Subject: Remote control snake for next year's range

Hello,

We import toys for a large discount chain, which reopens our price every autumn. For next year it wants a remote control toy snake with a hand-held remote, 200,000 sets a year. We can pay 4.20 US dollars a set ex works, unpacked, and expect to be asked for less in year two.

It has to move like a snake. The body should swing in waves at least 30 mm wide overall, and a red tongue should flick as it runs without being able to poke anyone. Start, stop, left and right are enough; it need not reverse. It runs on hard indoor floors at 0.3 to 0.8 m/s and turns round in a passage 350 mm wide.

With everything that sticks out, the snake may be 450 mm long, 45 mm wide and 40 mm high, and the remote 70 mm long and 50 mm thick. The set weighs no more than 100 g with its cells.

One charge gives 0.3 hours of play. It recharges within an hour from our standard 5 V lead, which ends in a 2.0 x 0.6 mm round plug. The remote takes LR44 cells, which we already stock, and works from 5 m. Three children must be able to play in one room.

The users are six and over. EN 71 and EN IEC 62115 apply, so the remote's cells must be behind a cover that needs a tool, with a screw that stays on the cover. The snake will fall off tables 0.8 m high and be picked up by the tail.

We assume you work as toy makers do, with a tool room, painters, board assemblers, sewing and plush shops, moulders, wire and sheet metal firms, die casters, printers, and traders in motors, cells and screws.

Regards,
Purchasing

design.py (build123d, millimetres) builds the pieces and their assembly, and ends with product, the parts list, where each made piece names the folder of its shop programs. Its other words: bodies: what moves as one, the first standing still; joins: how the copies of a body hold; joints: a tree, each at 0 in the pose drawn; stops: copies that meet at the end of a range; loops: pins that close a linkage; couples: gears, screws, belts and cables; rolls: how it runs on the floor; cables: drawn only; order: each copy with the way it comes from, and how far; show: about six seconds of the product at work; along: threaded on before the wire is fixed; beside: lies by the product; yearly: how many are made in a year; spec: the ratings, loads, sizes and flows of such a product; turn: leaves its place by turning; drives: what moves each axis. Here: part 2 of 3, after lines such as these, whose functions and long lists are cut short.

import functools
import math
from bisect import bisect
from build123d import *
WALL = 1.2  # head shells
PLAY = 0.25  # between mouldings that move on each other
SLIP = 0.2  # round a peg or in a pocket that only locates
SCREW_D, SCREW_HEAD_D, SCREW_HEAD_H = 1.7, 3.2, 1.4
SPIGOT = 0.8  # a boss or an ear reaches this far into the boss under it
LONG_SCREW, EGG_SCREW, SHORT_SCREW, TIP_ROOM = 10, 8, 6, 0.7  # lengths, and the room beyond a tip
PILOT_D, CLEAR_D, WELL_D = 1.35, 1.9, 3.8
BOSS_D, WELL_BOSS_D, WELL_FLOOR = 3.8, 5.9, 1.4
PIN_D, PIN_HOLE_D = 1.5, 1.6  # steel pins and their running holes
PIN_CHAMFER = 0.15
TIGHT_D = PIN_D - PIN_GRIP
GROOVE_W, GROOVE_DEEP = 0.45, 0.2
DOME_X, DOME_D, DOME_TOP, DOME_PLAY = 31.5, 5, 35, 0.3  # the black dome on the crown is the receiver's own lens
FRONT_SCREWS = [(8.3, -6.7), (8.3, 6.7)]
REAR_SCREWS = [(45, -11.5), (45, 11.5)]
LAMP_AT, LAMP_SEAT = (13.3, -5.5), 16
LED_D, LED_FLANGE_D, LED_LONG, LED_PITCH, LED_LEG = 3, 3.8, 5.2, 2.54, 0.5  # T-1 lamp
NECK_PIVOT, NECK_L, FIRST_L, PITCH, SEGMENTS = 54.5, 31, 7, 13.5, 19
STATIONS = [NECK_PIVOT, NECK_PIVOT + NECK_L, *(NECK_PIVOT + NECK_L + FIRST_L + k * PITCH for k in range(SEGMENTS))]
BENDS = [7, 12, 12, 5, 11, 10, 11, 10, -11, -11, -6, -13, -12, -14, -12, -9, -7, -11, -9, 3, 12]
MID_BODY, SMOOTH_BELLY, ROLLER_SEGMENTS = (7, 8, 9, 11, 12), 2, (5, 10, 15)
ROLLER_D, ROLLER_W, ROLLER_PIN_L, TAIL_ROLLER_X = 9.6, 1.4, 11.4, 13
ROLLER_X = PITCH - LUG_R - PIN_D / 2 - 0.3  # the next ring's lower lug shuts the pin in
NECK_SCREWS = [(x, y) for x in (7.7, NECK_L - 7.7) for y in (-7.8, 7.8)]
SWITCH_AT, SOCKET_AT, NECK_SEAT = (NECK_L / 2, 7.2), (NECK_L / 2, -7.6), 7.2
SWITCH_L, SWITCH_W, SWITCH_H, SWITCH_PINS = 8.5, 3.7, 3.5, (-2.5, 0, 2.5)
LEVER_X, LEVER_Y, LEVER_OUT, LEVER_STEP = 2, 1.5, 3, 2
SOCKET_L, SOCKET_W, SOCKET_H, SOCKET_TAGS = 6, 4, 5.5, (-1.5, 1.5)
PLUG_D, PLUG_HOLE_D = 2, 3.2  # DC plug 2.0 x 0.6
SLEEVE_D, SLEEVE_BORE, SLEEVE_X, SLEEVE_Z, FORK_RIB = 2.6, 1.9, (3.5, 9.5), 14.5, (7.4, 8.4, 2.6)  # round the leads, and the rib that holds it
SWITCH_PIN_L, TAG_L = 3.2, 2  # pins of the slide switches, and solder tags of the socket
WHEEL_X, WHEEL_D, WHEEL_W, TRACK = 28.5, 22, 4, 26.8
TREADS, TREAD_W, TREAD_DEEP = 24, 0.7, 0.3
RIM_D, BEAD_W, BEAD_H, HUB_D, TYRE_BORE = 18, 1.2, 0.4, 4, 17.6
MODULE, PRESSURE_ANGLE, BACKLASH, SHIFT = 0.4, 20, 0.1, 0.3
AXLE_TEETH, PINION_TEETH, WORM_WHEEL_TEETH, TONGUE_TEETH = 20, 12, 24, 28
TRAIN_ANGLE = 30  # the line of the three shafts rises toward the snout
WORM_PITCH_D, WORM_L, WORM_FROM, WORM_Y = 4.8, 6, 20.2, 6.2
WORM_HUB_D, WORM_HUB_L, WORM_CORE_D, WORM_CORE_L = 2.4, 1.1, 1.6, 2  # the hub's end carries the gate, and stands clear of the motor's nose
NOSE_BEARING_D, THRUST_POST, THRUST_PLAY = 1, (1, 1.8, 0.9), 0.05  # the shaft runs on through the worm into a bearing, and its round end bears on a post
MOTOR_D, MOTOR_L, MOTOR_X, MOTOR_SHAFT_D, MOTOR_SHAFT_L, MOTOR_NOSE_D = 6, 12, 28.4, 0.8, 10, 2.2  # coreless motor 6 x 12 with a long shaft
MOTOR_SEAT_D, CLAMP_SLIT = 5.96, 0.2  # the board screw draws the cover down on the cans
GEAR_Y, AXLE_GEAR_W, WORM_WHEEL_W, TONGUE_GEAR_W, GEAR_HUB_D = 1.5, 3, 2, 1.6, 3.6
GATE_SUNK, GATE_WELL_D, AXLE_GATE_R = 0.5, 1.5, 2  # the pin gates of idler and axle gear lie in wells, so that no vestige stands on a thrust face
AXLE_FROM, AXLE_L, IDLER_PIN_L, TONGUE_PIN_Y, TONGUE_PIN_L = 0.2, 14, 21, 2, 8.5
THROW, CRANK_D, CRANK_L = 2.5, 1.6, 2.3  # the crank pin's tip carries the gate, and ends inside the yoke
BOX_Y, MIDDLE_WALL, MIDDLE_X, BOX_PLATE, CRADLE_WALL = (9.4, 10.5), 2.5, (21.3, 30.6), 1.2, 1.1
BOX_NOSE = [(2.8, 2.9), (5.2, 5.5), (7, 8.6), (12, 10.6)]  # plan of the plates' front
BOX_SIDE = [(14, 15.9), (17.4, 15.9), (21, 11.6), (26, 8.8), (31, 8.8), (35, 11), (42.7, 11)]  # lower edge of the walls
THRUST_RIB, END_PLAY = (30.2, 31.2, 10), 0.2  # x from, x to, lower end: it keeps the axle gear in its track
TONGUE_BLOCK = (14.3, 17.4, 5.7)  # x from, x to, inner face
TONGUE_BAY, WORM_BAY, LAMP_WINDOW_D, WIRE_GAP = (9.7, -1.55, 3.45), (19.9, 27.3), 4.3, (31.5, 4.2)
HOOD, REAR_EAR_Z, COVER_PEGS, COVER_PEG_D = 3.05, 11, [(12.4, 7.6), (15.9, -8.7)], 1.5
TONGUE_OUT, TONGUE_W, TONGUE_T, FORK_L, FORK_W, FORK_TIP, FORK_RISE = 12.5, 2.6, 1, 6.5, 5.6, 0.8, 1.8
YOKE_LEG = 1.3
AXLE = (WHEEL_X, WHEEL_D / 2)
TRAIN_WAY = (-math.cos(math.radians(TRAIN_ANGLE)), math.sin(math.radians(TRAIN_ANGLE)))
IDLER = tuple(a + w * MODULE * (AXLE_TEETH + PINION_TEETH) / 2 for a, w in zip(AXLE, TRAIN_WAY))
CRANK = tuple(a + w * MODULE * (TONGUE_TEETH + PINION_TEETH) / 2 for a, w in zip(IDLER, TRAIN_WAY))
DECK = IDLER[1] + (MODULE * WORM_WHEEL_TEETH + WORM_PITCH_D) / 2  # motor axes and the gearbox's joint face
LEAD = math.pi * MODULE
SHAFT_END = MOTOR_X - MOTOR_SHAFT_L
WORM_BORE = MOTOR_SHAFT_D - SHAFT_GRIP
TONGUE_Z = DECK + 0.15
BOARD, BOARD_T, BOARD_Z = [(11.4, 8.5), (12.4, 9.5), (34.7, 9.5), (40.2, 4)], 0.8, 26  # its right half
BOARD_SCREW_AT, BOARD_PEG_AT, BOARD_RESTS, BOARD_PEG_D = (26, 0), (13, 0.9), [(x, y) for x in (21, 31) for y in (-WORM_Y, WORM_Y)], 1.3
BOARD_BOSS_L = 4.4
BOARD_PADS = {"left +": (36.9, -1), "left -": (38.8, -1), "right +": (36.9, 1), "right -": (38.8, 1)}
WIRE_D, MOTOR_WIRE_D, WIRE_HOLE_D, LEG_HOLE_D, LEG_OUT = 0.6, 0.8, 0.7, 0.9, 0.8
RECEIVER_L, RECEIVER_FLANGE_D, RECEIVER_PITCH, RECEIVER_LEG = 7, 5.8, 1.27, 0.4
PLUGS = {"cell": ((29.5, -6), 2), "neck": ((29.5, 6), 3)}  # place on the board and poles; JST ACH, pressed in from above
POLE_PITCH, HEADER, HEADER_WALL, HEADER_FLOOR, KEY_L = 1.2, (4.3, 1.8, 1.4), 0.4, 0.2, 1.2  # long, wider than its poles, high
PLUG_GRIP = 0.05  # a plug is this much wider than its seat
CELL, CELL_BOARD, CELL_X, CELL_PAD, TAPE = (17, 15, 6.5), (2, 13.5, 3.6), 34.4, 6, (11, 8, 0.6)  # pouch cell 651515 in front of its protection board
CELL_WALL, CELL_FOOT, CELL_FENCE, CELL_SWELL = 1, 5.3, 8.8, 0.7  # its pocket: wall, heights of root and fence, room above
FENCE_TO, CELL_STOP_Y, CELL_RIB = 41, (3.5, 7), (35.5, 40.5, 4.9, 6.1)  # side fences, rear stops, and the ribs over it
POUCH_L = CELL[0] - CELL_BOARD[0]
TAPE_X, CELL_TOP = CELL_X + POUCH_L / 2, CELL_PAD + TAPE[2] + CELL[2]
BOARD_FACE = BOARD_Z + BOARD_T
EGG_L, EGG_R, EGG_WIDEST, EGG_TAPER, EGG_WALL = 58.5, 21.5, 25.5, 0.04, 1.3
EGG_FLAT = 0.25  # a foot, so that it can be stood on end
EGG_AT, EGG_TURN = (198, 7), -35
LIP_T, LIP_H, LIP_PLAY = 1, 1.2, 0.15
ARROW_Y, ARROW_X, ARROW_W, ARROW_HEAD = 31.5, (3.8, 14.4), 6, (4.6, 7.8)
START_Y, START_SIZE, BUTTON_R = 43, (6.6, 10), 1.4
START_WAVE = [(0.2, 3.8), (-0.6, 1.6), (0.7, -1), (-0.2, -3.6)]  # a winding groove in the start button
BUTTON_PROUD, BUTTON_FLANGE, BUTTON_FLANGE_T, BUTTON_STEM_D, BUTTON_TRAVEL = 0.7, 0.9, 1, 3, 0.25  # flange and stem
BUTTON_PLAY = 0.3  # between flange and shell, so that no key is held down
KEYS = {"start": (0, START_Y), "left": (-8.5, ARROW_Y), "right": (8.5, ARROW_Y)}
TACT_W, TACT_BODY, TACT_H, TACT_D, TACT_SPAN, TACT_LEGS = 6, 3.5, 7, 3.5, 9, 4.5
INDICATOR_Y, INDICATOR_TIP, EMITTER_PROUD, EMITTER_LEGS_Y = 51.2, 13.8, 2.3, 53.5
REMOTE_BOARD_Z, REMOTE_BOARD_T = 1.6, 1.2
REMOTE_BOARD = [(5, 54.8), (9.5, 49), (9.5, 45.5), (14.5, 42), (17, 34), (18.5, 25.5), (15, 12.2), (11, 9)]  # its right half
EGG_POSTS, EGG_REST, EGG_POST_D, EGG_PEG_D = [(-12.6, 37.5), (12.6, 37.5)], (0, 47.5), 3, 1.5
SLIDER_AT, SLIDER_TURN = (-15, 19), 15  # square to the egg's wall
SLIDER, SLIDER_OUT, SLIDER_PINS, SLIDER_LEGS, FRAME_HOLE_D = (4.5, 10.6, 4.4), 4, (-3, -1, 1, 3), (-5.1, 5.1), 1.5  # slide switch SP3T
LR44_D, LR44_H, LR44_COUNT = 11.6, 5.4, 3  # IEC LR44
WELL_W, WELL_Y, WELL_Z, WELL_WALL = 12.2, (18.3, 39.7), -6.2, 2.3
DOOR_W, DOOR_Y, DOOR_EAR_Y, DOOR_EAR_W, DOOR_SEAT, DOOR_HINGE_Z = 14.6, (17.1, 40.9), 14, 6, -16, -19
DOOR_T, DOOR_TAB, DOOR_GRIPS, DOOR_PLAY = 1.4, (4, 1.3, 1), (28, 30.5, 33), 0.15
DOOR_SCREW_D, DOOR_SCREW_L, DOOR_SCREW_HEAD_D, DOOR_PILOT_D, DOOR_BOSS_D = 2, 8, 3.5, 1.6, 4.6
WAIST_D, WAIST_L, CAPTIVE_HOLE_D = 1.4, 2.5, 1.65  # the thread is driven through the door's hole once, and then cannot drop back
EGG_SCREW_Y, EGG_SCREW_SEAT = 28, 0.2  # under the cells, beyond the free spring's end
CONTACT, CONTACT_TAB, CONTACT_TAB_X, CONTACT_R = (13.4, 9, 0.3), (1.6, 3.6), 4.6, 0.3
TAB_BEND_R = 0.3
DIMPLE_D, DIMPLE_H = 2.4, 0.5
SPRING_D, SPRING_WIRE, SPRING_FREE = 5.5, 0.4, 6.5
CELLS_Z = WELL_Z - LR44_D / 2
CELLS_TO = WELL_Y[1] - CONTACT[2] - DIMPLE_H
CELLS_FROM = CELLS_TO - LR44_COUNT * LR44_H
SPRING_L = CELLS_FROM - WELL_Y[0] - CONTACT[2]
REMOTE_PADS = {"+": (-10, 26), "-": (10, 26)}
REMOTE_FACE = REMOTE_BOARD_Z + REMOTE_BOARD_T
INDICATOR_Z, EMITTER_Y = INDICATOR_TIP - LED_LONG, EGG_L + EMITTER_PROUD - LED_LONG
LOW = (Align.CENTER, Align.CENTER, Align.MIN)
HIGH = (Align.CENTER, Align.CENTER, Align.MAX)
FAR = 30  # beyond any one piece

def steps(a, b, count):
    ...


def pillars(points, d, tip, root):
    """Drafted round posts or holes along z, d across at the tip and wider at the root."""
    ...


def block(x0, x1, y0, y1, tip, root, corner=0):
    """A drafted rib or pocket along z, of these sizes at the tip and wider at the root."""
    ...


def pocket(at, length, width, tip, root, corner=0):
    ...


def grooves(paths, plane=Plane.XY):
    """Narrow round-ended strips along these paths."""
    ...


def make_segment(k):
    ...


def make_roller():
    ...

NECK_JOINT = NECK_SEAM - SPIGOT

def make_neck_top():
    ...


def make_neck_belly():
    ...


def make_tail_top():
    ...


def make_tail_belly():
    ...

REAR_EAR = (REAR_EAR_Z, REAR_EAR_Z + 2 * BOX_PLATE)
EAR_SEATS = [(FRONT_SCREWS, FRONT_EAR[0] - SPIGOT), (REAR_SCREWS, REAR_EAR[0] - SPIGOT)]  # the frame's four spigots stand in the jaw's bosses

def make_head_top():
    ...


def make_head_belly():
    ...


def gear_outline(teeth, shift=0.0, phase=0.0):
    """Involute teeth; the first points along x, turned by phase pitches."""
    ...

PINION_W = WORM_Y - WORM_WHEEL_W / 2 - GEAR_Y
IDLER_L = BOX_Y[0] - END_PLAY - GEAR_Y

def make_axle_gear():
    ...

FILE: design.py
def make_idler_gear():
    with BuildPart() as gear:
        extrude(gear_outline(PINION_TEETH, SHIFT, 0.5), PINION_W)
        extrude(gear_outline(WORM_WHEEL_TEETH, 0, 0.5).moved(Pos(0, 0, PINION_W)), WORM_WHEEL_W)
        with Locations((0, 0, PINION_W + WORM_WHEEL_W)):
            Cylinder(GEAR_HUB_D / 2, IDLER_L - PINION_W - WORM_WHEEL_W, align=LOW)
        Hole(PIN_HOLE_D / 2)
        chamfer([e for e in gear.edges().filter_by(GeomType.CIRCLE) if e.is_closed and e.radius < 1], 0.2)
        add(block(0, GEAR_HUB_D, -GATE_WELL_D / 2, GATE_WELL_D / 2, IDLER_L - GATE_SUNK, IDLER_L), mode=Mode.SUBTRACT)  # the gate's well runs right across the hub's thin wall
    return gear.part


def make_tongue_gear():
    """Its crank pin points down, off centre along x."""
    with BuildPart() as gear:
        extrude(gear_outline(TONGUE_TEETH, -SHIFT, (180 - TRAIN_ANGLE) * -TONGUE_TEETH / 360 % 1), TONGUE_GEAR_W)
        Cylinder(GEAR_HUB_D / 2, TONGUE_BLOCK[2] - 0.25 - GEAR_Y, align=LOW)
        Hole(PIN_HOLE_D / 2)
        with Locations((THROW, 0, 0)):
            Cylinder(CRANK_D / 2, CRANK_L, align=HIGH)
        chamfer(gear.edges().sort_by(Axis.Z)[0], 0.2)
    return gear.part


def make_worm(bored=True):
    """One right-hand start; its crest points along x at z = 0."""
    tip, root, flank = WORM_PITCH_D / 2 + 0.95 * MODULE, WORM_PITCH_D / 2 - 1.25 * MODULE, math.tan(math.radians(PRESSURE_ANGLE))
    turn = lambda r: 2 * math.pi * ((LEAD - BACKLASH) / 4 - (r - WORM_PITCH_D / 2) * flank) / LEAD
    at = lambda r, a: (r * math.cos(a), r * math.sin(a))
    with BuildSketch() as section:
        with BuildLine():
            ThreePointArc(at(tip, -turn(tip)), (tip, 0), at(tip, turn(tip)))
            ThreePointArc(at(root, -turn(root)), (-root, 0), at(root, turn(root)))
            for s in (1, -1):
                Spline(*[at(r, s * turn(r)) for r in steps(root, tip, 6)])
        make_face()
    with BuildPart() as worm:
        add(Solid.extrude_linear_with_rotation(section.face(), (0, 0, 0), (0, 0, WORM_L), 360 * WORM_L / LEAD))
        with BuildSketch(Plane.XZ):  # the thread runs out at both ends
            run, inner = tip - root + 0.2, root - 0.1
            Polygon((0, 0.05), (inner, 0.05), (inner + run, run), (inner + run, WORM_L - run), (inner, WORM_L - 0.05), (0, WORM_L - 0.05), align=None)
        revolve(mode=Mode.INTERSECT)
        with Locations((0, 0, -WORM_HUB_L)):
            Cylinder(WORM_HUB_D / 2, WORM_HUB_L + 1, align=LOW)
        if bored:
            add(worm_bore(), mode=Mode.SUBTRACT)
    return worm.part


def worm_bore(beyond=1):
    """Tight on the motor's shaft as far as the mesh, and cored out at the nose."""
    with BuildPart() as pin:
        with Locations((0, 0, -WORM_HUB_L)):
            Cylinder(WORM_BORE / 2, WORM_HUB_L + WORM_L - WORM_CORE_L / 2, align=LOW)
        add(pillars([(0, 0)], WORM_CORE_D, WORM_L - WORM_CORE_L, WORM_L + beyond))
    return pin.part


HUB_Y = BOX_Y[1] + 0.3
TYRE_Z = TRACK / 2 - HUB_Y  # the tyre's middle above the hub's inner end


def make_wheel_hub():
    r, inner, outer, bore = RIM_D / 2, TYRE_Z - WHEEL_W / 2 + 0.1, TYRE_Z + WHEEL_W / 2 - 0.1, TIGHT_D / 2
    floor = AXLE_FROM + AXLE_L - HUB_Y
    with BuildPart() as hub:
        with BuildSketch(Plane.XZ):
            Polygon((bore + 0.2, 0), (HUB_D / 2, 0), (HUB_D / 2 + 0.1, outer - WALL), (r - WALL, outer - WALL), (r - WALL + 0.1, inner), (r, inner),
                    (r, TYRE_Z - BEAD_W / 2), (r + BEAD_H, TYRE_Z - 0.2), (r + BEAD_H, TYRE_Z + 0.2), (r, TYRE_Z + BEAD_W / 2), (r, outer),
                    (0, outer), (0, floor), (bore, floor), (bore, 0.2), align=None)
        revolve()
    return hub.part


def make_tyre():
    r, w = TYRE_BORE / 2, WHEEL_W / 2
    with BuildPart() as tyre:
        with BuildSketch(Plane.XZ) as section:
            Polygon((r, -w), (WHEEL_D / 2, -w), (WHEEL_D / 2, w), (r, w), (r, BEAD_W / 2), (r + BEAD_H, 0.2), (r + BEAD_H, -0.2), (r, -BEAD_W / 2), align=None)
            fillet(section.vertices().group_by(Axis.X)[-1], 0.6)
        revolve()
        with PolarLocations(WHEEL_D / 2, TREADS, 180 / TREADS):
            Box(2 * TREAD_DEEP, TREAD_W, WHEEL_W, mode=Mode.SUBTRACT)
    return tyre.part


def make_pin(length):
    """Half axle, gear pin or roller pin; each is knurled where it is pressed in."""
    with BuildPart() as pin:
        Cylinder(PIN_D / 2, length, align=LOW)
        chamfer(pin.edges().filter_by(GeomType.CIRCLE), PIN_CHAMFER)
    return pin.part


def motor_rounds(profile):
    """A half profile (x, radius), turned about both motor axes."""
    with BuildPart() as rounds:
        for y in (-WORM_Y, WORM_Y):
            with BuildSketch(Plane((0, y, DECK), x_dir=(1, 0, 0), z_dir=(0, -1, 1))):
                Polygon((profile[0][0], 0), (profile[-1][0], 0), *profile[::-1], align=None)
            revolve(axis=Axis((0, y, DECK), (1, 0, 0)))
    return rounds.part


BOARD_PILOT_END = BOARD_FACE - LONG_SCREW - TIP_ROOM
CLAMP_FROM = TONGUE_BLOCK[0]  # behind this the cover stands clear of the frame
MOTOR_END = MOTOR_X + MOTOR_L
BOX_END = MOTOR_END + 0.1 + CRADLE_WALL
CRADLE = [(MOTOR_X - 0.1 - CRADLE_WALL, 1), (MOTOR_X - CRADLE_WALL, MOTOR_D / 2 + CRADLE_WALL), (BOX_END - 0.1, MOTOR_D / 2 + CRADLE_WALL), (BOX_END, 1)]
MOTOR_SEAT = [(MOTOR_X - 2, WORM_HUB_D / 2 + 0.3), (MOTOR_X - 0.1, WORM_HUB_D / 2 + 0.3), (MOTOR_X - 0.06, MOTOR_SEAT_D / 2),
              (MOTOR_END + 0.1, MOTOR_SEAT_D / 2), (MOTOR_END + 0.14, 2), (BOX_END + 2, 2)]
THRUST_FACE = SHAFT_END - THRUST_PLAY
NOSE_BEARING = [(THRUST_FACE, NOSE_BEARING_D / 2), (WORM_FROM, NOSE_BEARING_D / 2)]


def thrust_posts(grow=0.0):
    """On the frame, at the ends of the motors' shafts; grown, their windows in the cover."""
    thick, wide, high = THRUST_POST
    with BuildPart() as posts:
        with Locations(*[(THRUST_FACE - thick / 2, y, DECK) for y in (-WORM_Y, WORM_Y)]):
            Box(thick + 2 * grow, wide + 2 * grow, high + 4 * grow, align=LOW)
    return posts.part


def box_plate(side, rear):
    """The flat joint flange of frame or cover, with its holes for the front screws and the lamp."""
    with BuildPart() as plate:
        with BuildSketch(Plane.XY.offset(DECK)):
            half = [*BOX_NOSE, (rear, BOX_NOSE[-1][1])]
            Polygon(*[(x, -y) for x, y in half], *half[::-1], align=None)
            with Locations(*FRONT_SCREWS):
                Circle(BOSS_D / 2 + 0.3)
                Circle(CLEAR_D / 2, mode=Mode.SUBTRACT)
            with Locations(LAMP_AT):
                Circle(LAMP_WINDOW_D / 2, mode=Mode.SUBTRACT)
        extrude(amount=side * BOX_PLATE)
    return plate.part


def rear_ears():
    with BuildSketch() as ears:
        for x, y in REAR_SCREWS:
            s = math.copysign(1, y)
            with Locations((x, y)):
                Circle(BOSS_D / 2 + 0.3)
            wall, inner, outer = BOX_SIDE[-1][0], s * (BOX_Y[0] + 0.05), s * (BOX_Y[1] - 0.05)
            Polygon(*[(wall - 1, inner), (x, inner), (x, y + s), (wall, outer), (wall - 1, outer)][::int(s)], align=None)
    return ears.sketch


def pin_holes():
    """Cross holes (x, z, diameter, from y, to y): running for the half axles, tight for the fixed pins."""
    return [(*AXLE, PIN_HOLE_D, -FAR, FAR), (*IDLER, TIGHT_D, -FAR, FAR), (*CRANK, TIGHT_D, TONGUE_BLOCK[2] - 1, FAR)]


def cross_pin(x, z, d, y0, y1):
    return Solid.make_cylinder(d / 2, y1 - y0, Plane((x, y0, z), z_dir=(0, 1, 0)))


def frame_undrilled():
    low = BOX_SIDE[3][1] - 1
    with BuildPart() as frame:
        for s in (1, -1):
            add(block(TONGUE_BLOCK[0], BOX_SIDE[-1][0] + 1, s * BOX_Y[0], s * BOX_Y[1], low, DECK))
            add(block(*THRUST_RIB[:2], s * (GEAR_Y + AXLE_GEAR_W + END_PLAY), s * (BOX_Y[0] + 0.5), THRUST_RIB[2], DECK - MOTOR_D / 2))
        add(block(*MIDDLE_X, -MIDDLE_WALL / 2, MIDDLE_WALL / 2, low, DECK))
        add(block(*TONGUE_BLOCK, BOX_Y[0] + 0.5, BOX_SIDE[0][1], DECK))
        with BuildSketch(Plane.XZ):
            Polygon(*BOX_SIDE, (BOX_END - 0.3, DECK), (BOX_SIDE[0][0], DECK), align=None)
        extrude(amount=FAR, both=True, mode=Mode.INTERSECT)
        add(box_plate(-1, WORM_BAY[0]))
        add(block(TONGUE_BAY[0], MIDDLE_X[0] - 1, *TONGUE_BAY[1:], DECK - 2, DECK + 1), mode=Mode.SUBTRACT)
        add(block(BOARD_SCREW_AT[0] - 1, WIRE_GAP[0], -3, 3, DECK - BOX_PLATE, DECK))
        add(pillars([BOARD_SCREW_AT], BOSS_D, DECK - BOARD_BOSS_L, DECK))
        add(motor_rounds(CRADLE))
        for s in (1, -1):
            add(block(*CELL_RIB[:2], s * CELL_RIB[2], s * CELL_RIB[3], CELL_TOP + CELL_SWELL, DECK - MOTOR_D / 2))
        split(bisect_by=Plane.XY.offset(DECK), keep=Keep.BOTTOM)
        add(motor_rounds(MOTOR_SEAT), mode=Mode.SUBTRACT)
        add(motor_rounds(NOSE_BEARING), mode=Mode.SUBTRACT)
        add(thrust_posts())
        extrude(rear_ears().moved(Pos(0, 0, REAR_EAR[0])), 2 * BOX_PLATE)
        with Locations(*[(*p, seat) for points, seat in EAR_SEATS for p in points]):
            Cone(BOSS_D / 2 - 0.3, BOSS_D / 2, 0.3, align=LOW)
            with Locations((0, 0, 0.3)):
                Cylinder(BOSS_D / 2, SPIGOT - 0.3, align=LOW)
            Cylinder(CLEAR_D / 2, 8, mode=Mode.SUBTRACT)
        with Locations(*[(*p, DECK) for p in COVER_PEGS]):
            Cylinder(COVER_PEG_D / 2, BOX_PLATE, align=LOW)
        add(pillars([BOARD_SCREW_AT], PILOT_D - 0.05, BOARD_PILOT_END, DECK + 1), mode=Mode.SUBTRACT)
    return frame.part


def make_gearbox_frame():
    with BuildPart() as frame:
        add(frame_undrilled())
        for hole in pin_holes():
            add(cross_pin(*hole), mode=Mode.SUBTRACT)
    return frame.part


def hood(grow):
    """The rooms over tongue gear and worms, or, grown by a wall, their outside."""
    top = DECK + HOOD + grow
    with BuildPart() as rooms:
        add(block(TONGUE_BAY[0] - grow, WORM_BAY[1] - 3, TONGUE_BAY[1] - grow, TONGUE_BAY[2] + grow, top, DECK - 1, 0.3 + grow))
        add(block(WORM_BAY[0] - grow, WORM_BAY[1] + grow * 0.9, -BOX_Y[0] - grow, BOX_Y[0] + grow, top, DECK - 1, 0.3 + grow))
    return rooms.part


def tongue_channel(grow=0.0):
    play = TONGUE_Z - DECK + grow
    return block(0, TONGUE_BAY[0] + 1, -TONGUE_W / 2 - play, TONGUE_W / 2 + play, TONGUE_Z + TONGUE_T + play, DECK - 1)


def make_gearbox_cover():
    with BuildPart() as cover:
        add(box_plate(1, BOX_END - 0.3))
        add(hood(CRADLE_WALL))
        add(motor_rounds(CRADLE))
        add(block(BOX_NOSE[0][0] + 0.1, TONGUE_BAY[0], -TONGUE_W, TONGUE_W, TONGUE_Z + TONGUE_T + 1.2, DECK))
        split(bisect_by=Plane.XY.offset(DECK))
        add(hood(0), mode=Mode.SUBTRACT)
        add(pillars([BOARD_SCREW_AT], BOSS_D + 0.2, DECK, DECK + HOOD + 0.5))
        add(pillars([BOARD_SCREW_AT], BOSS_D + 0.4, BOARD_Z, DECK + HOOD + 0.5))
        add(pillars([*BOARD_RESTS, BOARD_PEG_AT], 2.4, BOARD_Z, DECK + HOOD + 0.5))
        add(pillars([BOARD_PEG_AT], BOARD_PEG_D, BOARD_FACE + 0.3, BOARD_Z))
        add(motor_rounds(MOTOR_SEAT), mode=Mode.SUBTRACT)
        add(motor_rounds(NOSE_BEARING), mode=Mode.SUBTRACT)
        add(thrust_posts(SLIP), mode=Mode.SUBTRACT)
        add(tongue_channel(), mode=Mode.SUBTRACT)
        with Locations((CLAMP_FROM, 0, DECK)):
            Box(FAR, FAR, 2 * CLAMP_SLIT, align=(Align.MIN, Align.CENTER, Align.CENTER), mode=Mode.SUBTRACT)
        add(block(WIRE_GAP[0], BOX_END + 1, -WIRE_GAP[1] / 2 + 0.15, WIRE_GAP[1] / 2 - 0.15, DECK - 1, DECK + 2), mode=Mode.SUBTRACT)
        with Locations((*BOARD_SCREW_AT, DECK)):
            Cylinder(CLEAR_D / 2, 2 * LONG_SCREW, mode=Mode.SUBTRACT)
        with Locations(*[(*p, DECK) for p in COVER_PEGS]):
            Cylinder((COVER_PEG_D + SLIP) / 2, 2 * BOX_PLATE + 0.2, mode=Mode.SUBTRACT)
    return cover.part


YOKE_X = CRANK[0] - THROW  # the tongue is drawn fully out
FORK_X = FORK_L - TONGUE_OUT


def tongue_line(up):
    """The side view of the blade, up above its underside: the fork curls upward."""
    return [(x, TONGUE_Z + up + FORK_RISE * ((FORK_X - x) / FORK_L) ** 2) for x in steps(-TONGUE_OUT - 0.5, FORK_X, 2)]


def make_tongue():
    w, slot = TONGUE_W / 2, CRANK_D / 2 + 0.1
    with BuildPart() as tongue:
        with BuildSketch(Plane.XZ):
            with BuildLine():
                under, over = tongue_line(0), tongue_line(TONGUE_T)
                ThreePointArc(*under)
                Polyline(under[-1], (YOKE_X - slot - 0.3, TONGUE_Z), (YOKE_X - slot - 0.3, TONGUE_Z + TONGUE_T), over[-1])
                ThreePointArc(*over)
                Line(over[0], under[0])
            make_face()
        extrude(amount=FORK_W, both=True)
        with BuildSketch() as plan:
            half = [(FORK_X - 1.8, 0), (-TONGUE_OUT, FORK_W / 2 - FORK_TIP), (-TONGUE_OUT, FORK_W / 2), (FORK_X, w), (YOKE_X, w)]
            Polygon(*[(x, -y) for x, y in half], *half[:0:-1], align=None)
            fillet(plan.vertices().group_by(Axis.X)[0], 0.3)
        extrude(amount=FAR, mode=Mode.INTERSECT)
        add(pocket((YOKE_X, 0), 2 * (slot + YOKE_LEG), TONGUE_W - 0.2, CRANK[1] - THROW - 1, TONGUE_Z + 0.5))
        add(pocket((YOKE_X, 0), 2 * (slot + YOKE_LEG), TONGUE_W - 0.15, DECK + HOOD - PLAY, TONGUE_Z + 0.5))  # a shoe under the hood keeps the yoke upright
        add(pocket((YOKE_X, 0), 2 * slot, FORK_W, CRANK[1] + THROW + slot + 0.2, CRANK[1] - THROW - 2), mode=Mode.SUBTRACT)
    return tongue.part


def board_outline():
    return [(x, -y) for x, y in BOARD] + BOARD[::-1]


BOARD_HOLES = [(BOARD_SCREW_AT, CLEAR_D), (BOARD_PEG_AT, BOARD_PEG_D + SLIP)]
LAMP_LEGS = [(LAMP_AT[0], LAMP_AT[1] + s * LED_PITCH / 2) for s in (-1, 1)]
RECEIVER_LEGS = [(DOME_X, k * RECEIVER_PITCH) for k in (-1, 0, 1)]


def bare_board(outline, thickness, holes):
    with BuildPart() as board:
        with BuildSketch():
            Polygon(*outline, align=None)
            for at, d in holes:
                with Locations(at):
                    Circle(d / 2, mode=Mode.SUBTRACT)
        extrude(amount=thickness)
    return board.part


def make_control_board():
    plated = [(at, WIRE_HOLE_D) for at in (*BOARD_PADS.values(), *RECEIVER_LEGS)] + [(at, LEG_HOLE_D) for at in LAMP_LEGS]
    return bare_board(board_outline(), BOARD_T, BOARD_HOLES + plated)


# Bought parts

def make_screw(length, d=SCREW_D, head_d=SCREW_HEAD_D, waisted=False):
    with BuildPart() as screw:
        with BuildSketch(Plane.XZ):
            r, head = d / 2, head_d / 2
            neck = [(r, -WAIST_L), (WAIST_D / 2, -WAIST_L), (WAIST_D / 2, 0)] if waisted else [(r, 0)]
            Polygon((0, -length), (0.15, -length), (r, 0.8 * d - length), *neck, (head, 0), (head, 0.8), (head - 0.5, SCREW_HEAD_H), (0, SCREW_HEAD_H), align=None)
        revolve()
        with Locations((0, 0, SCREW_HEAD_H)):
            for turn in (0, 90):
                Box(1.8, 0.45, 1.5, rotation=(0, 0, turn), mode=Mode.SUBTRACT)
    return screw.part


def make_motor_can():
    with BuildPart() as can:
        Cylinder(MOTOR_D / 2, MOTOR_L, align=HIGH)
        fillet(can.edges().group_by(Axis.Z)[-1], 0.4)
        Cylinder(MOTOR_NOSE_D / 2, 0.5, align=LOW)
        with Locations((0, 0, -MOTOR_L)):
            Cylinder(MOTOR_D / 2 - 0.5, 0.8, mode=Mode.SUBTRACT)  # the brush cap lies inside the rim
        with Locations((0, 0, 0.5)):
            Hole(MOTOR_SHAFT_D / 2 + 0.03, MOTOR_L - 1.5)
    return can.part


def make_motor_shaft():
    with BuildPart() as shaft:
        with Locations((0, 0, MOTOR_SHAFT_L)):
            Cylinder(MOTOR_SHAFT_D / 2, MOTOR_SHAFT_L + MOTOR_L - 3, align=HIGH)
        fillet(shaft.edges().group_by(Axis.Z)[-1], MOTOR_SHAFT_D / 2 - 0.1)
    return shaft.part


def make_lamp(legs, bent=0):
    """T-1 lamp; bent: its legs end in a right angle of this length toward -y."""
    with BuildPart() as lamp:
        Cylinder(LED_FLANGE_D / 2, 1, align=LOW)
        Cylinder(LED_D / 2, LED_LONG, align=LOW)
        fillet(lamp.edges().sort_by(Axis.Z)[-1], LED_D / 2 - 0.1)
        with Locations((-LED_PITCH / 2, 0), (LED_PITCH / 2, 0)):
            Box(LED_LEG, LED_LEG, legs, align=HIGH)
            if bent:
                with Locations((0, 0, LED_LEG / 2 - legs)):
                    Box(LED_LEG, bent, LED_LEG, align=(Align.CENTER, Align.MAX, Align.CENTER))
    return lamp.part


def make_receiver():
    """Its flange lies on z = 0, and its legs reach down through the board."""
    with BuildPart() as receiver:
        Cylinder(RECEIVER_FLANGE_D / 2, 1, align=LOW)
        Cylinder(DOME_D / 2, RECEIVER_L, align=LOW)
        fillet(receiver.edges().sort_by(Axis.Z)[-1], DOME_D / 2 - 0.1)
        with GridLocations(0, RECEIVER_PITCH, 1, len(RECEIVER_LEGS)):
            Box(RECEIVER_LEG, RECEIVER_LEG, DOME_TOP - RECEIVER_L - BOARD_Z + LEG_OUT, align=HIGH)
    return receiver.part


def make_plug(poles, grip=PLUG_GRIP):
    """Its leads leave toward +x through a narrower neck, so it goes in one way round only."""
    length, wide, high = HEADER[0], poles * POLE_PITCH + HEADER[1], HEADER[2]
    with BuildPart() as plug:
        with BuildSketch(Plane.XY.offset(HEADER_FLOOR)):
            with Locations(((HEADER_WALL - KEY_L) / 2, 0)):
                Rectangle(length - HEADER_WALL - KEY_L, wide - 2 * HEADER_WALL + grip)
            with Locations(((length - KEY_L) / 2, 0)):
                Rectangle(KEY_L, poles * POLE_PITCH)
        extrude(amount=high - HEADER_FLOOR)
    return plug.part


def make_header(poles):
    with BuildPart() as header:
        Box(HEADER[0], poles * POLE_PITCH + HEADER[1], HEADER[2], align=LOW)
        add(make_plug(poles, 0), mode=Mode.SUBTRACT)
    return header.part


def make_cell():
    with BuildPart() as cell:
        Box(POUCH_L, *CELL[1:], align=LOW)
        fillet(cell.edges().filter_by(Axis.X), 1.4)
        with Locations((CELL[0] / 2, 0, CELL[2] - 0.4)):
            Box(*CELL_BOARD, align=HIGH)  # the protection board, under its tape
    return cell.part


def make_cell_tape():
    with BuildPart() as tape:
        with BuildSketch():
            RectangleRounded(*TAPE[:2], 1)
        extrude(amount=TAPE[2])
    return tape.part


def make_lead_sleeve():
    with BuildPart() as sleeve:
        Cylinder(SLEEVE_D / 2, SLEEVE_X[1] - SLEEVE_X[0], align=LOW)
        Hole(SLEEVE_BORE / 2)
    return sleeve.part


def make_switch_body():
    """It seats on z = 0; the pins point down, the lever up."""
    with BuildPart() as body:
        Box(SWITCH_L - 0.4, SWITCH_W - 0.4, SWITCH_H, align=LOW)
        with Locations((0, 0, SWITCH_H)):
            Box(SWITCH_L, SWITCH_W, SWITCH_H - 0.8, align=HIGH)  # the steel frame
            Box(LEVER_X + LEVER_STEP + 0.2, LEVER_Y + 0.2, 2, mode=Mode.SUBTRACT)
        with Locations(*[(x, 0) for x in SWITCH_PINS]):
            Box(0.6, 0.4, SWITCH_PIN_L, align=HIGH)
    return body.part


def make_switch_lever():
    with BuildPart() as lever:
        with Locations((-LEVER_STEP / 2, 0, SWITCH_H - 0.95)):
            Box(LEVER_X, LEVER_Y, LEVER_OUT + 0.95, align=LOW)
    return lever.part


def make_charging_socket():
    with BuildPart() as socket:
        Box(SOCKET_L, SOCKET_W, SOCKET_H, align=LOW)
        Cylinder(PLUG_HOLE_D / 2 - 0.1, 1.4, align=HIGH)
        with Locations((0, 0, SOCKET_H - 1)):
            Cylinder(PLUG_D / 2 + 0.05, SOCKET_H + 1, align=HIGH, mode=Mode.SUBTRACT)
            Cylinder(0.25, SOCKET_H - 1, align=HIGH)
        with Locations(*[(x, 1, SOCKET_H) for x in SOCKET_TAGS]):
            Box(0.8, 0.3, TAG_L, align=LOW)
    return socket.part


# Remote: its shells part on z = 0

@functools.cache
def egg(side, inset=0.0):
    """The front or the rear half of the egg, smaller by inset all round."""
    point = lambda c, s: ((EGG_R - inset) * c * (1 - EGG_TAPER * max(s, 0) ** 2), EGG_WIDEST + ((EGG_L - EGG_WIDEST if s > 0 else EGG_WIDEST) - inset) * s)
    with BuildPart() as half:
        with BuildSketch():
            with BuildLine():
                Spline(*[point(math.sin(a), -math.cos(a)) for a in steps(0, 2 * math.pi, 24)[:-1]], periodic=True)
            make_face()
            split(bisect_by=Plane.YZ)
        revolve(axis=Axis((0, 0, 0), (0, -side, 0)), revolution_arc=180)
    return half.part


def egg_section(inset):
    return egg(1, inset).faces().filter_by(GeomType.PLANE)[0]


def button_outline(key, grow=0.0):
    with BuildSketch() as outline:
        if key == "start":
            with Locations((0, START_Y)):
                RectangleRounded(*START_SIZE, BUTTON_R)
        else:
            neck = ARROW_X[1] - ARROW_HEAD[0]
            half = [(ARROW_X[0], ARROW_W / 2), (neck, ARROW_W / 2), (neck, ARROW_HEAD[1] / 2)]
            with Locations((0, ARROW_Y)):
                Polygon(*[(x, -y) for x, y in half], (ARROW_X[1], 0), *half[::-1], align=None)
            fillet(outline.vertices().group_by(Axis.X)[0], BUTTON_R)
            fillet([v for v in outline.vertices() if v.X > neck + 0.1], 0.5)
            fillet([v for v in outline.vertices() if abs(v.Y - ARROW_Y) > ARROW_W / 2 + 0.1], 0.2)
            if key == "left":
                mirror(about=Plane.YZ, mode=Mode.REPLACE)
        if grow:
            offset(amount=grow)
    return outline.sketch


def button_prism(key, grow):
    with BuildPart() as prism:
        extrude(button_outline(key, grow).moved(Pos(0, 0, REMOTE_FACE + TACT_H)), EGG_R - TACT_H, dir=(0, 0, 1))
    return prism.part


def start_wave():
    with BuildPart() as wave:
        extrude(grooves([START_WAVE], Plane(origin=(0, START_Y, 0))), EGG_R + 1)
        add(egg(1, GROOVE_DEEP - BUTTON_PROUD), mode=Mode.SUBTRACT)
    return wave.part


def make_button(key):
    with BuildPart() as flange:
        add(button_prism(key, BUTTON_FLANGE))
        add(egg(1, EGG_WALL + BUTTON_PLAY), mode=Mode.INTERSECT)
    with BuildPart() as stem:
        add(pillars([KEYS[key]], BUTTON_STEM_D, REMOTE_FACE + TACT_H, EGG_R))
        add(egg(1, EGG_WALL / 2), mode=Mode.INTERSECT)
    with BuildPart() as button:
        add(button_prism(key, 0))
        add(egg(1, -BUTTON_PROUD), mode=Mode.INTERSECT)
        add(flange.part)
        add(egg(1, EGG_WALL + BUTTON_PLAY + BUTTON_FLANGE_T), mode=Mode.SUBTRACT)
        add(stem.part)
        if key == "start":
            add(start_wave(), mode=Mode.SUBTRACT)
    return button.part


SLIDER_PLACE = Location((*SLIDER_AT, REMOTE_BOARD_Z), (0, 0, SLIDER_TURN))
SLIDER_SLOT = SLIDER_PLACE * Pos(-SLIDER[0] / 2 - SLIDER_OUT, 0, -SLIDER[2] / 2)


def seam_openings():
    """For the emitter at the tip and the channel slider at the side; and the flat foot."""
    with BuildPart() as openings:
        Box(EGG_R / 2, 2 * EGG_FLAT, EGG_R / 2)
        with Locations(Location((0, EGG_L, 0), (90, 0, 45))):
            Cylinder(LED_D / 2 + 0.05, 8)
        with Locations(Location((0, EMITTER_Y, 0), (90, 0, 45))):
            Cylinder(LED_FLANGE_D / 2 + 0.1, 2.2)
        with Locations(SLIDER_SLOT):
            Box(2 * SLIDER_OUT + 1, LEVER_X + 2 * LEVER_STEP + 1, LEVER_Y + 1)
    return openings.part


def make_egg_front():
    with BuildPart() as post:
        add(pillars([(0, EGG_SCREW_Y)], 2 * SCREW_D, REMOTE_FACE, EGG_R + 1))
        add(egg(1, EGG_WALL / 2), mode=Mode.INTERSECT)
    with BuildPart() as shell:
        add(egg(1))
        add(egg(1, EGG_WALL), mode=Mode.SUBTRACT)
        add(post.part)
        add(pillars([(0, EGG_SCREW_Y)], PILOT_D - 0.05, EGG_SCREW_SEAT + EGG_SCREW + TIP_ROOM, 0), mode=Mode.SUBTRACT)
        for key in KEYS:
            add(button_prism(key, 0.2), mode=Mode.SUBTRACT)
        with Locations((0, INDICATOR_Y, INDICATOR_TIP)):
            Cylinder(LED_D / 2 + 0.1, 2 * LED_LONG, mode=Mode.SUBTRACT)
        add(seam_openings(), mode=Mode.SUBTRACT)
    return shell.part


WELL_MIDDLE, WELL_L = (0, sum(WELL_Y) / 2), WELL_Y[1] - WELL_Y[0]
DOOR_SCREW_SEAT = DOOR_SEAT - 1.1
DOOR_PILOT_END = DOOR_SCREW_SEAT + DOOR_SCREW_L + TIP_ROOM


def door_prism(grow, ear_only=False):
    with BuildPart() as prism:
        with BuildSketch(Plane.XY.offset(DOOR_SEAT if ear_only else DOOR_SEAT + 2)):
            with Locations((0, DOOR_EAR_Y)):
                Circle(DOOR_EAR_W / 2 + grow)
                Rectangle(DOOR_EAR_W + 2 * grow, DOOR_Y[0] - DOOR_EAR_Y + (0.3 + grow if ear_only else 1), align=(Align.CENTER, Align.MIN))
            if not ear_only:
                with Locations((0, sum(DOOR_Y) / 2)):
                    RectangleRounded(DOOR_W + 2 * grow, DOOR_Y[1] - DOOR_Y[0] + 2 * grow, 0.8 + grow)
        extrude(amount=-10)
    return prism.part


def contact_places():
    """Middle of the lower edge of the plus and the minus contact; the dimples face the cells."""
    return [Location(Plane((0, y, WELL_Z), x_dir=(s, 0, 0), z_dir=(0, s, 0))) for y, s in ((WELL_Y[1], -1), (WELL_Y[0], 1))]


def door_catch():
    """The door's tab goes under the skin here."""
    with BuildPart() as catch:
        add(block(-DOOR_TAB[0] / 2 - 0.2, DOOR_TAB[0] / 2 + 0.2, DOOR_Y[1] + 0.05, DOOR_Y[1] + DOOR_TAB[1] + 1.5, -EGG_R, WELL_Z + 2))
        add(egg(-1, DOOR_T - 0.05), mode=Mode.INTERSECT)
    return catch.part

def make_egg_rear():
    with BuildPart() as lip:
        extrude(egg_section(EGG_WALL + LIP_PLAY), LIP_H, dir=(0, 0, 1))
        with Locations(Pos(0, EGG_L), SLIDER_SLOT):
            Box(8, 8, 5, mode=Mode.SUBTRACT)
    with BuildPart() as inside:
        add(pocket(WELL_MIDDLE, WELL_W + 2 * WELL_WALL, WELL_L + 2 * WELL_WALL, WELL_Z + WALL, -EGG_R - 1, 1))
        add(pillars([(0, DOOR_EAR_Y)], DOOR_EAR_W + 2.4, DOOR_SEAT + WALL, -EGG_R))
        add(pillars([(0, DOOR_EAR_Y)], DOOR_BOSS_D, DOOR_PILOT_END + WALL, -EGG_R))
        add(pillars([*EGG_POSTS, EGG_REST], EGG_POST_D, 0, -EGG_R))
        add(egg(-1, EGG_WALL / 2), mode=Mode.INTERSECT)
        with Locations(*EGG_POSTS, EGG_REST):
            Cylinder(EGG_POST_D / 2, REMOTE_BOARD_Z, align=LOW)
    with BuildPart() as recess:
        add(door_prism(DOOR_PLAY))
        add(egg(-1, DOOR_T + DOOR_PLAY), mode=Mode.SUBTRACT)
        add(door_prism(DOOR_PLAY - 0.05, ear_only=True))
    with BuildPart() as shell:
        add(egg(-1))
        add(lip.part)
        add(egg_rear_room(), mode=Mode.SUBTRACT)
        add(inside.part)
        add(pillars([(0, EGG_SCREW_Y)], WELL_BOSS_D, REMOTE_BOARD_Z, WELL_Z + 0.5))
        add(pillars(EGG_POSTS, EGG_PEG_D, REMOTE_FACE + 0.6, REMOTE_BOARD_Z))
        add(recess.part, mode=Mode.SUBTRACT)
        add(pocket(WELL_MIDDLE, WELL_W, WELL_L, WELL_Z, -EGG_R - 1), mode=Mode.SUBTRACT)
        add(door_catch(), mode=Mode.SUBTRACT)
        add(block(-DOOR_TAB[0] / 2 - 0.3, DOOR_TAB[0] / 2 + 0.3, WELL_Y[1] - 1, DOOR_Y[1] + 0.05, DOOR_SEAT + 0.8, -EGG_R), mode=Mode.SUBTRACT)
        for y, s in ((WELL_Y[1], -1), (WELL_Y[0], 1)):  # grooves for the contacts, and slits for their tabs
            add(block(-(CONTACT[0] + SLIP) / 2, (CONTACT[0] + SLIP) / 2, y, y + s * (CONTACT[2] + SLIP), WELL_Z, -EGG_R - 1), mode=Mode.SUBTRACT)
            with Locations((s * CONTACT_TAB_X, y + s * 0.5, WELL_Z)):
                Box(CONTACT_TAB[0] + 0.6, 1, 2 * WALL + 1, mode=Mode.SUBTRACT)
        add(pillars([(0, EGG_SCREW_Y)], WELL_D - 0.2, EGG_SCREW_SEAT, WELL_Z - 1), mode=Mode.SUBTRACT)
        with Locations((0, EGG_SCREW_Y, 0)):
            Cylinder(CLEAR_D / 2, 6, mode=Mode.SUBTRACT)
        with Locations((0, DOOR_EAR_Y, DOOR_PILOT_END)):
            Cylinder(DOOR_PILOT_D / 2, DOOR_SCREW_L, align=HIGH, mode=Mode.SUBTRACT)
        add(seam_openings(), mode=Mode.SUBTRACT)
    return shell.part


def egg_rear_room(grow=0.0):
    """The rim is thicker inside, where it carries the lip."""
    with BuildPart() as room:
        add(egg(-1, EGG_WALL + LIP_PLAY + LIP_T - grow))
        extrude(egg_section(EGG_WALL + LIP_PLAY + LIP_T - grow), LIP_PLAY + LIP_T + 2 * LIP_H, dir=(0, 0, 1))
    return room.part.moved(Pos(0, 0, -LIP_PLAY - LIP_T))


def make_battery_door():
    with BuildPart() as tab:
        add(block(-DOOR_TAB[0] / 2 + 0.1, DOOR_TAB[0] / 2 - 0.1, DOOR_Y[1] - DOOR_TAB[1] / 2, DOOR_Y[1] + DOOR_TAB[1], DOOR_SEAT + 2, -EGG_R))
        add(egg(-1, DOOR_T + 0.1), mode=Mode.INTERSECT)
        add(block(-DOOR_TAB[0] / 2, DOOR_TAB[0] / 2, DOOR_Y[1] - DOOR_TAB[1], DOOR_Y[1] - 0.1, DOOR_SEAT + 2, -EGG_R + 3.2))
        add(egg(-1, DOOR_T + DOOR_TAB[2]), mode=Mode.SUBTRACT)
    with BuildPart() as rib:  # it keeps the cells down in their well
        add(block(-WALL / 2, WALL / 2, CELLS_FROM + 1, CELLS_TO - 3.5, CELLS_Z - LR44_D / 2 - PLAY, -EGG_R))
        add(egg(-1, DOOR_T / 2), mode=Mode.INTERSECT)
    with BuildPart() as grips:
        for y in DOOR_GRIPS:
            add(pocket((0, y), DOOR_W / 2, 1, DOOR_SEAT, -EGG_R - 1))
        add(egg(-1, 0.3), mode=Mode.SUBTRACT)
    with BuildPart() as door:
        add(door_prism(0))
        add(egg(-1, DOOR_T), mode=Mode.SUBTRACT)
        add(door_prism(-0.05, ear_only=True))
        add(egg(-1), mode=Mode.INTERSECT)
        add(tab.part)
        add(rib.part)
        add(grips.part, mode=Mode.SUBTRACT)
        add(pillars([(0, DOOR_EAR_Y)], WELL_D, DOOR_SCREW_SEAT, -EGG_R), mode=Mode.SUBTRACT)
        with Locations((0, DOOR_EAR_Y, DOOR_SEAT)):
            Cylinder(CAPTIVE_HOLE_D / 2, 4, mode=Mode.SUBTRACT)
    return door.part


def contact_outline():
    w, h, tab = CONTACT[0] / 2, CONTACT[1], CONTACT_TAB_X + CONTACT_TAB[0] / 2
    return [(-w, 0), (tab - CONTACT_TAB[0], 0), (tab - CONTACT_TAB[0], -CONTACT_TAB[1]), (tab, -CONTACT_TAB[1]), (tab, 0), (w, 0), (w, h), (-w, h)]


def make_contact(turned=True):
    """Its tab goes through the well's floor, and is turned over behind it."""
    t, r, neck = CONTACT[2], DIMPLE_D / 2, WALL - TAB_BEND_R / 2
    with BuildPart() as contact:
        with BuildSketch() as blank:
            Polygon(*contact_outline(), align=None)
            fillet(blank.vertices(), CONTACT_R)
        extrude(amount=t)
        with Locations((0, LR44_D / 2, t)):
            Cone(r + DIMPLE_H, r, DIMPLE_H, align=LOW)
        with Locations((0, LR44_D / 2, 0)):
            Cone(r + DIMPLE_H, r, DIMPLE_H, align=LOW, mode=Mode.SUBTRACT)
        if turned:
            split(bisect_by=Plane((0, -neck, 0), z_dir=(0, 1, 0)))
            revolve(contact.faces().sort_by(Axis.Y)[0], Axis((0, -neck, -TAB_BEND_R), (1, 0, 0)), 90)
            extrude(contact.faces().sort_by(Axis.Z)[0], CONTACT_TAB[1] - neck - math.pi / 2 * (TAB_BEND_R + t / 2))
    return contact.part


def make_battery_spring():
    with BuildPart() as spring:
        Cylinder(SPRING_D / 2, SPRING_L, align=LOW)
        Hole(SPRING_D / 2 - SPRING_WIRE)
    return spring.part


def remote_board_outline():
    return [(-x, y) for x, y in REMOTE_BOARD] + REMOTE_BOARD[::-1]


REMOTE_HOLES = [((0, EGG_SCREW_Y), CLEAR_D + 0.1), *[(at, EGG_PEG_D + SLIP) for at in EGG_POSTS]]
INDICATOR_HOLES, EMITTER_HOLES = ([(s * LED_PITCH / 2, y) for s in (-1, 1)] for y in (INDICATOR_Y, EMITTER_LEGS_Y))
SLIDER_HOLES, FRAME_HOLES = ([tuple((SLIDER_PLACE * Pos(0, y)).position)[:2] for y in row] for row in (SLIDER_PINS, SLIDER_LEGS))
LEG_HOLES = INDICATOR_HOLES + EMITTER_HOLES + SLIDER_HOLES


def make_remote_board():
    plated = [(at, d) for points, d in ((LEG_HOLES, LEG_HOLE_D), (FRAME_HOLES, FRAME_HOLE_D), (REMOTE_PADS.values(), WIRE_HOLE_D)) for at in points]
    return bare_board(remote_board_outline(), REMOTE_BOARD_T, REMOTE_HOLES + plated)


def make_tact_body():
    with BuildPart() as body:
        Box(TACT_W, TACT_W, TACT_BODY, align=LOW)
        with Locations((0, 0, TACT_BODY)):
            Cylinder(TACT_D / 2 + 0.1, 2 * (0.8 + BUTTON_TRAVEL), mode=Mode.SUBTRACT)
        with GridLocations(0, TACT_LEGS, 1, 2):
            Box(TACT_SPAN, 0.7, 0.3, align=LOW)
    return body.part


def make_tact_plunger():
    with BuildPart() as plunger:
        with Locations((0, 0, TACT_H)):
            Cylinder(TACT_D / 2, TACT_H - TACT_BODY + 0.8, align=HIGH)
        chamfer(plunger.edges().sort_by(Axis.Z)[-1], 0.15)
    return plunger.part


def make_slider_body():
    """It hangs under the board, whose underside is z = 0; the lever points to -x."""
    with BuildPart() as body:
        Box(*SLIDER, align=HIGH)
        with Locations((-SLIDER[0] / 2, 0, -SLIDER[2] / 2)):
            Box(2, LEVER_X + 2 * LEVER_STEP, LEVER_Y + 0.2, mode=Mode.SUBTRACT)
        for row, section in ((SLIDER_PINS, (0.4, 0.6)), (SLIDER_LEGS, (1.1, 0.3))):
            with Locations(*[(0, y) for y in row]):
                Box(*section, SWITCH_PIN_L, align=LOW)
    return body.part


def make_slider_lever():
    with BuildPart() as lever:
        with Locations((0.95 - SLIDER[0] / 2, 0, -SLIDER[2] / 2)):
            Box(SLIDER_OUT + 0.95, LEVER_X, LEVER_Y, align=(Align.MAX, Align.CENTER, Align.CENTER))
    return lever.part


def make_button_cell():
    """The minus cap lies on z = 0."""
    with BuildPart() as cell:
        Cylinder(LR44_D / 2 - 1.3, 0.5, align=LOW)
        with Locations((0, 0, 0.5)):
            Cylinder(LR44_D / 2, LR44_H - 0.5, align=LOW)
        fillet([e for e in cell.edges().filter_by(GeomType.CIRCLE) if e.radius > LR44_D / 2 - 0.1], 0.4)
    return cell.part


# Where the pieces stand

LINKS = [Pos(NECK_PIVOT, 0, 0) * Rot(0, 0, BENDS[0])]  # neck, segments 1 to 19, tail
for k, bend in enumerate(BENDS[1:]):
    LINKS.append(LINKS[-1] * Pos(STATIONS[k + 1] - STATIONS[k], 0, 0) * Rot(0, 0, bend))
NECK_PLACE, TAIL_PLACE = LINKS[0], LINKS[-1]
ROLLER_LINKS = [*ROLLER_SEGMENTS, SEGMENTS + 1]
ROLLER_PLACES = [LINKS[k] * Pos(ROLLER_X if k <= SEGMENTS else TAIL_ROLLER_X, 0, ROLLER_D / 2) * Rot(90, 0, 0) for k in ROLLER_LINKS]
EGG_PLACE = Pos(*EGG_AT, -EGG_FLAT) * Rot(0, 0, EGG_TURN) * Rot(90, 0, 0)
SIDES = {"left": -1, "right": 1}
UPSIDE_DOWN = Rot(180, 0, 0)


def on_shaft(centre, side, y, x_dir=TRAIN_WAY):
    """On a cross shaft of the gearbox, from y outward."""
    return Location(Plane((centre[0], side * y, centre[1]), x_dir=(x_dir[0], 0, x_dir[1]), z_dir=(0, side, 0)))


def on_motor(side, x):
    return Location(Plane((x, side * WORM_Y, DECK), x_dir=(0, 0, -1), z_dir=(-1, 0, 0)))


WORM_TURN = Rot(0, 0, -360 * (WORM_FROM + WORM_L - IDLER[0]) / LEAD)  # a crest lies in the wheel's top gap
SWITCH_PLACE = NECK_PLACE * Pos(*SWITCH_AT, NECK_SEAT + SWITCH_H) * Rot(0, 180, 0)  # the lever hangs down, at ON
ALONG_WELL = Rot(-90, 0, 0)
LAMP_LEG = BOARD_FACE + LEG_OUT - LAMP_SEAT - 1

if __name__ == "__main__":
    mid_segment, roller, axle_gear, idler_gear, worm = make_segment(MID_BODY[0]), make_roller(), make_axle_gear(), make_idler_gear(), make_worm()
    hub, tyre, motor_can, motor_shaft, contact = make_wheel_hub(), make_tyre(), make_motor_can(), make_motor_shaft(), make_contact()
    half_axle, roller_pin, long_screw, short_screw = make_pin(AXLE_L), make_pin(ROLLER_PIN_L), make_screw(LONG_SCREW), make_screw(SHORT_SCREW)
    key_switch, key_plunger, button_cell = make_tact_body(), make_tact_plunger(), make_button_cell()
    assembly = Compound(children=[
        Pos() * make_head_belly(),  # Head belly-1
        Pos() * make_head_top(),  # Head top-1
        *[Pos(*p, z - WELL_FLOOR) * UPSIDE_DOWN * long_screw for points, z in EAR_SEATS for p in points],  # Head screw
        Pos() * make_gearbox_frame(),  # Gearbox frame-1
        Pos() * make_gearbox_cover(),  # Gearbox cover-1
        *[on_motor(s, MOTOR_X) * motor_can for s in SIDES.values()],  # Motor
        *[on_motor(s, MOTOR_X) * motor_shaft for s in SIDES.values()],  # Motor rotor
        *[on_motor(s, WORM_FROM + WORM_L) * WORM_TURN * worm for s in SIDES.values()],  # Worm
        on_shaft(IDLER, 1, -IDLER_PIN_L / 2) * make_pin(IDLER_PIN_L),  # Idler pin-1
        *[on_shaft(IDLER, s, GEAR_Y) * idler_gear for s in SIDES.values()],  # Idler gear
        *[on_shaft(AXLE, s, GEAR_Y) * axle_gear for s in SIDES.values()],  # Axle gear
        *[on_shaft(AXLE, s, AXLE_FROM) * half_axle for s in SIDES.values()],  # Half axle
        *[on_shaft(AXLE, s, HUB_Y) * hub for s in SIDES.values()],  # Wheel hub
        *[on_shaft(AXLE, s, TRACK / 2) * tyre for s in SIDES.values()],  # Tyre
        on_shaft(CRANK, 1, TONGUE_PIN_Y) * make_pin(TONGUE_PIN_L),  # Tongue gear pin-1
        on_shaft(CRANK, 1, GEAR_Y, (-1, 0)) * make_tongue_gear(),  # Tongue gear-1
        Pos() * make_tongue(),  # Tongue-1
        Pos(0, 0, BOARD_Z) * make_control_board(),  # Control board-1
        Pos(*BOARD_SCREW_AT, BOARD_FACE) * long_screw,  # Board screw-1
        Pos(DOME_X, 0, DOME_TOP - RECEIVER_L) * make_receiver(),  # Infrared receiver-1
        Pos(*PLUGS["cell"][0], BOARD_FACE) * make_header(PLUGS["cell"][1]),  # Cell socket-1
        Pos(*PLUGS["cell"][0], BOARD_FACE) * make_plug(PLUGS["cell"][1]),  # Cell plug-1
        Pos(*PLUGS["neck"][0], BOARD_FACE) * make_header(PLUGS["neck"][1]),  # Neck socket-1
        Pos(*PLUGS["neck"][0], BOARD_FACE) * make_plug(PLUGS["neck"][1]),  # Neck plug-1
        Pos(*LAMP_AT, LAMP_SEAT + 1) * Rot(180, 0, 90) * make_lamp(LAMP_LEG),  # Chin lamp-1
        Pos(TAPE_X, 0, CELL_PAD) * make_cell_tape(),  # Cell tape-1
        Pos(TAPE_X, 0, CELL_PAD + TAPE[2]) * make_cell(),  # Lithium cell-1
        NECK_PLACE * make_neck_belly(),  # Neck belly-1
        NECK_PLACE * make_neck_top(),  # Neck top-1
        *[NECK_PLACE * Pos(*p, NECK_JOINT - WELL_FLOOR) * UPSIDE_DOWN * short_screw for p in NECK_SCREWS],  # Neck screw
        SWITCH_PLACE * make_switch_body(),  # Power switch-1
        SWITCH_PLACE * make_switch_lever(),  # Power switch slider-1
        NECK_PLACE * Pos(*SOCKET_AT, NECK_SEAT) * make_charging_socket(),  # Charging socket-1
        NECK_PLACE * Pos(SLEEVE_X[0], 0, SLEEVE_Z) * Rot(0, 90, 0) * make_lead_sleeve(),  # Cable sleeve-1
        LINKS[1] * make_segment(1),  # Segment 1-1
        LINKS[2] * make_segment(2),  # Segment 2-1
        LINKS[3] * make_segment(3),  # Segment 3-1
        LINKS[4] * make_segment(4),  # Segment 4-1
        LINKS[5] * make_segment(5),  # Segment 5-1
        LINKS[6] * make_segment(6),  # Segment 6-1
        *[LINKS[k] * mid_segment for k in MID_BODY],  # Mid segment
        LINKS[10] * make_segment(10),  # Segment 10-1
        LINKS[13] * make_segment(13),  # Segment 13-1
        LINKS[14] * make_segment(14),  # Segment 14-1
        LINKS[15] * make_segment(15),  # Segment 15-1
        LINKS[16] * make_segment(16),  # Segment 16-1
        LINKS[17] * make_segment(17),  # Segment 17-1
        LINKS[18] * make_segment(18),  # Segment 18-1
        LINKS[19] * make_segment(19),  # Segment 19-1
        TAIL_PLACE * make_tail_belly(),  # Tail belly-1
        TAIL_PLACE * make_tail_top(),  # Tail top-1
        *[place * Pos(0, 0, -ROLLER_PIN_L / 2) * roller_pin for place in ROLLER_PLACES],  # Roller pin
        *[place * Pos(0, 0, s * (ROLLER_PIN_L - ROLLER_W) / 2) * roller for place in ROLLER_PLACES for s in (1, -1)],  # Roller
        EGG_PLACE * make_egg_rear(),  # Egg rear-1
        EGG_PLACE * make_egg_front(),  # Egg front-1
        EGG_PLACE * make_battery_door(),  # Battery door-1
        EGG_PLACE * Pos(0, EGG_SCREW_Y, EGG_SCREW_SEAT) * UPSIDE_DOWN * make_screw(EGG_SCREW),  # Egg screw-1
        EGG_PLACE * Pos(0, DOOR_EAR_Y, DOOR_SCREW_SEAT) * UPSIDE_DOWN * make_screw(DOOR_SCREW_L, DOOR_SCREW_D, DOOR_SCREW_HEAD_D, waisted=True),  # Door screw-1
        EGG_PLACE * make_button("start"),  # Start button-1
        EGG_PLACE * make_button("left"),  # Left button-1
        EGG_PLACE * make_button("right"),  # Right button-1
        EGG_PLACE * Pos(0, 0, REMOTE_BOARD_Z) * make_remote_board(),  # Remote board-1
        *[EGG_PLACE * Pos(*p, REMOTE_FACE) * key_switch for p in KEYS.values()],  # Key switch
        *[EGG_PLACE * Pos(*p, REMOTE_FACE) * key_plunger for p in KEYS.values()],  # Key plunger
        EGG_PLACE * SLIDER_PLACE * make_slider_body(),  # Channel switch-1
        EGG_PLACE * SLIDER_PLACE * make_slider_lever(),  # Channel slider-1
        EGG_PLACE * Pos(0, INDICATOR_Y, INDICATOR_Z) * make_lamp(INDICATOR_Z - REMOTE_BOARD_Z + LEG_OUT / 2),  # Indicator lamp-1
        EGG_PLACE * Pos(0, EMITTER_Y, 0) * ALONG_WELL * make_lamp(EMITTER_Y - EMITTER_LEGS_Y + LED_LEG / 2, REMOTE_FACE + LEG_OUT),  # Infrared emitter-1
        *[EGG_PLACE * place * contact for place in contact_places()],  # Contact
        EGG_PLACE * Pos(0, CELLS_FROM - SPRING_L, CELLS_Z) * ALONG_WELL * make_battery_spring(),  # Battery spring-1
        *[EGG_PLACE * Pos(0, CELLS_FROM + k * LR44_H, CELLS_Z) * ALONG_WELL * button_cell for k in range(LR44_COUNT)],  # Button cell
    ])


# The product

def point(place, *local):
    return [round(v, 3) for v in (place * Pos(*local)).position]


def way(place, *local):
    return [round(v, 5) for v in (place * Pos(*local)).position - place.position]


def made(material, finish, *names, **flags):
    return {name: {"folder": name.lower().replace(" ", "_"), "material": material, "finish": finish, **flags} for name in names}


def unit(names, bought, finishes, material, grams):
    return {name: {"bought": bought, "finish": finish, "material": material, "grams": g} for name, finish, g in zip(names, finishes, grams)}


def put(*copies, side=None, travel=15):
    return {"put": list(copies), **({"from": list(side), "travel": travel} if side else {})}


def hinge(name, on, at, axis, **more):
    return {"name": name, "type": "hinge", "on": on, "moves": name, "at": list(at), "axis": list(axis), **more}


def slide(name, on, at, axis, stroke, **more):
    return {**hinge(name, on, at, axis), "type": "slide", "range": list(stroke), **more}


def wire(colour, *places, d=WIRE_D):
    """Each place: body, point, direction."""
    frames = {"head": Pos(), "neck": NECK_PLACE, "remote": EGG_PLACE}
    return {"d": d, "finish": f"{colour} plastic",
            "through": [[body, point(frames[body], *at), way(frames[body], *to)] for body, at, to in places]}


GREEN, WHITE, RED, BLACK, SHELL = "#3cb428 plastic", "#eef0e0 plastic", "#d8232a plastic", "black plastic", "#efd9d7 plastic"
UP, DOWN, AHEAD, BACK = (0, 0, 1), (0, 0, -1), (-1, 0, 0), (1, 0, 0)
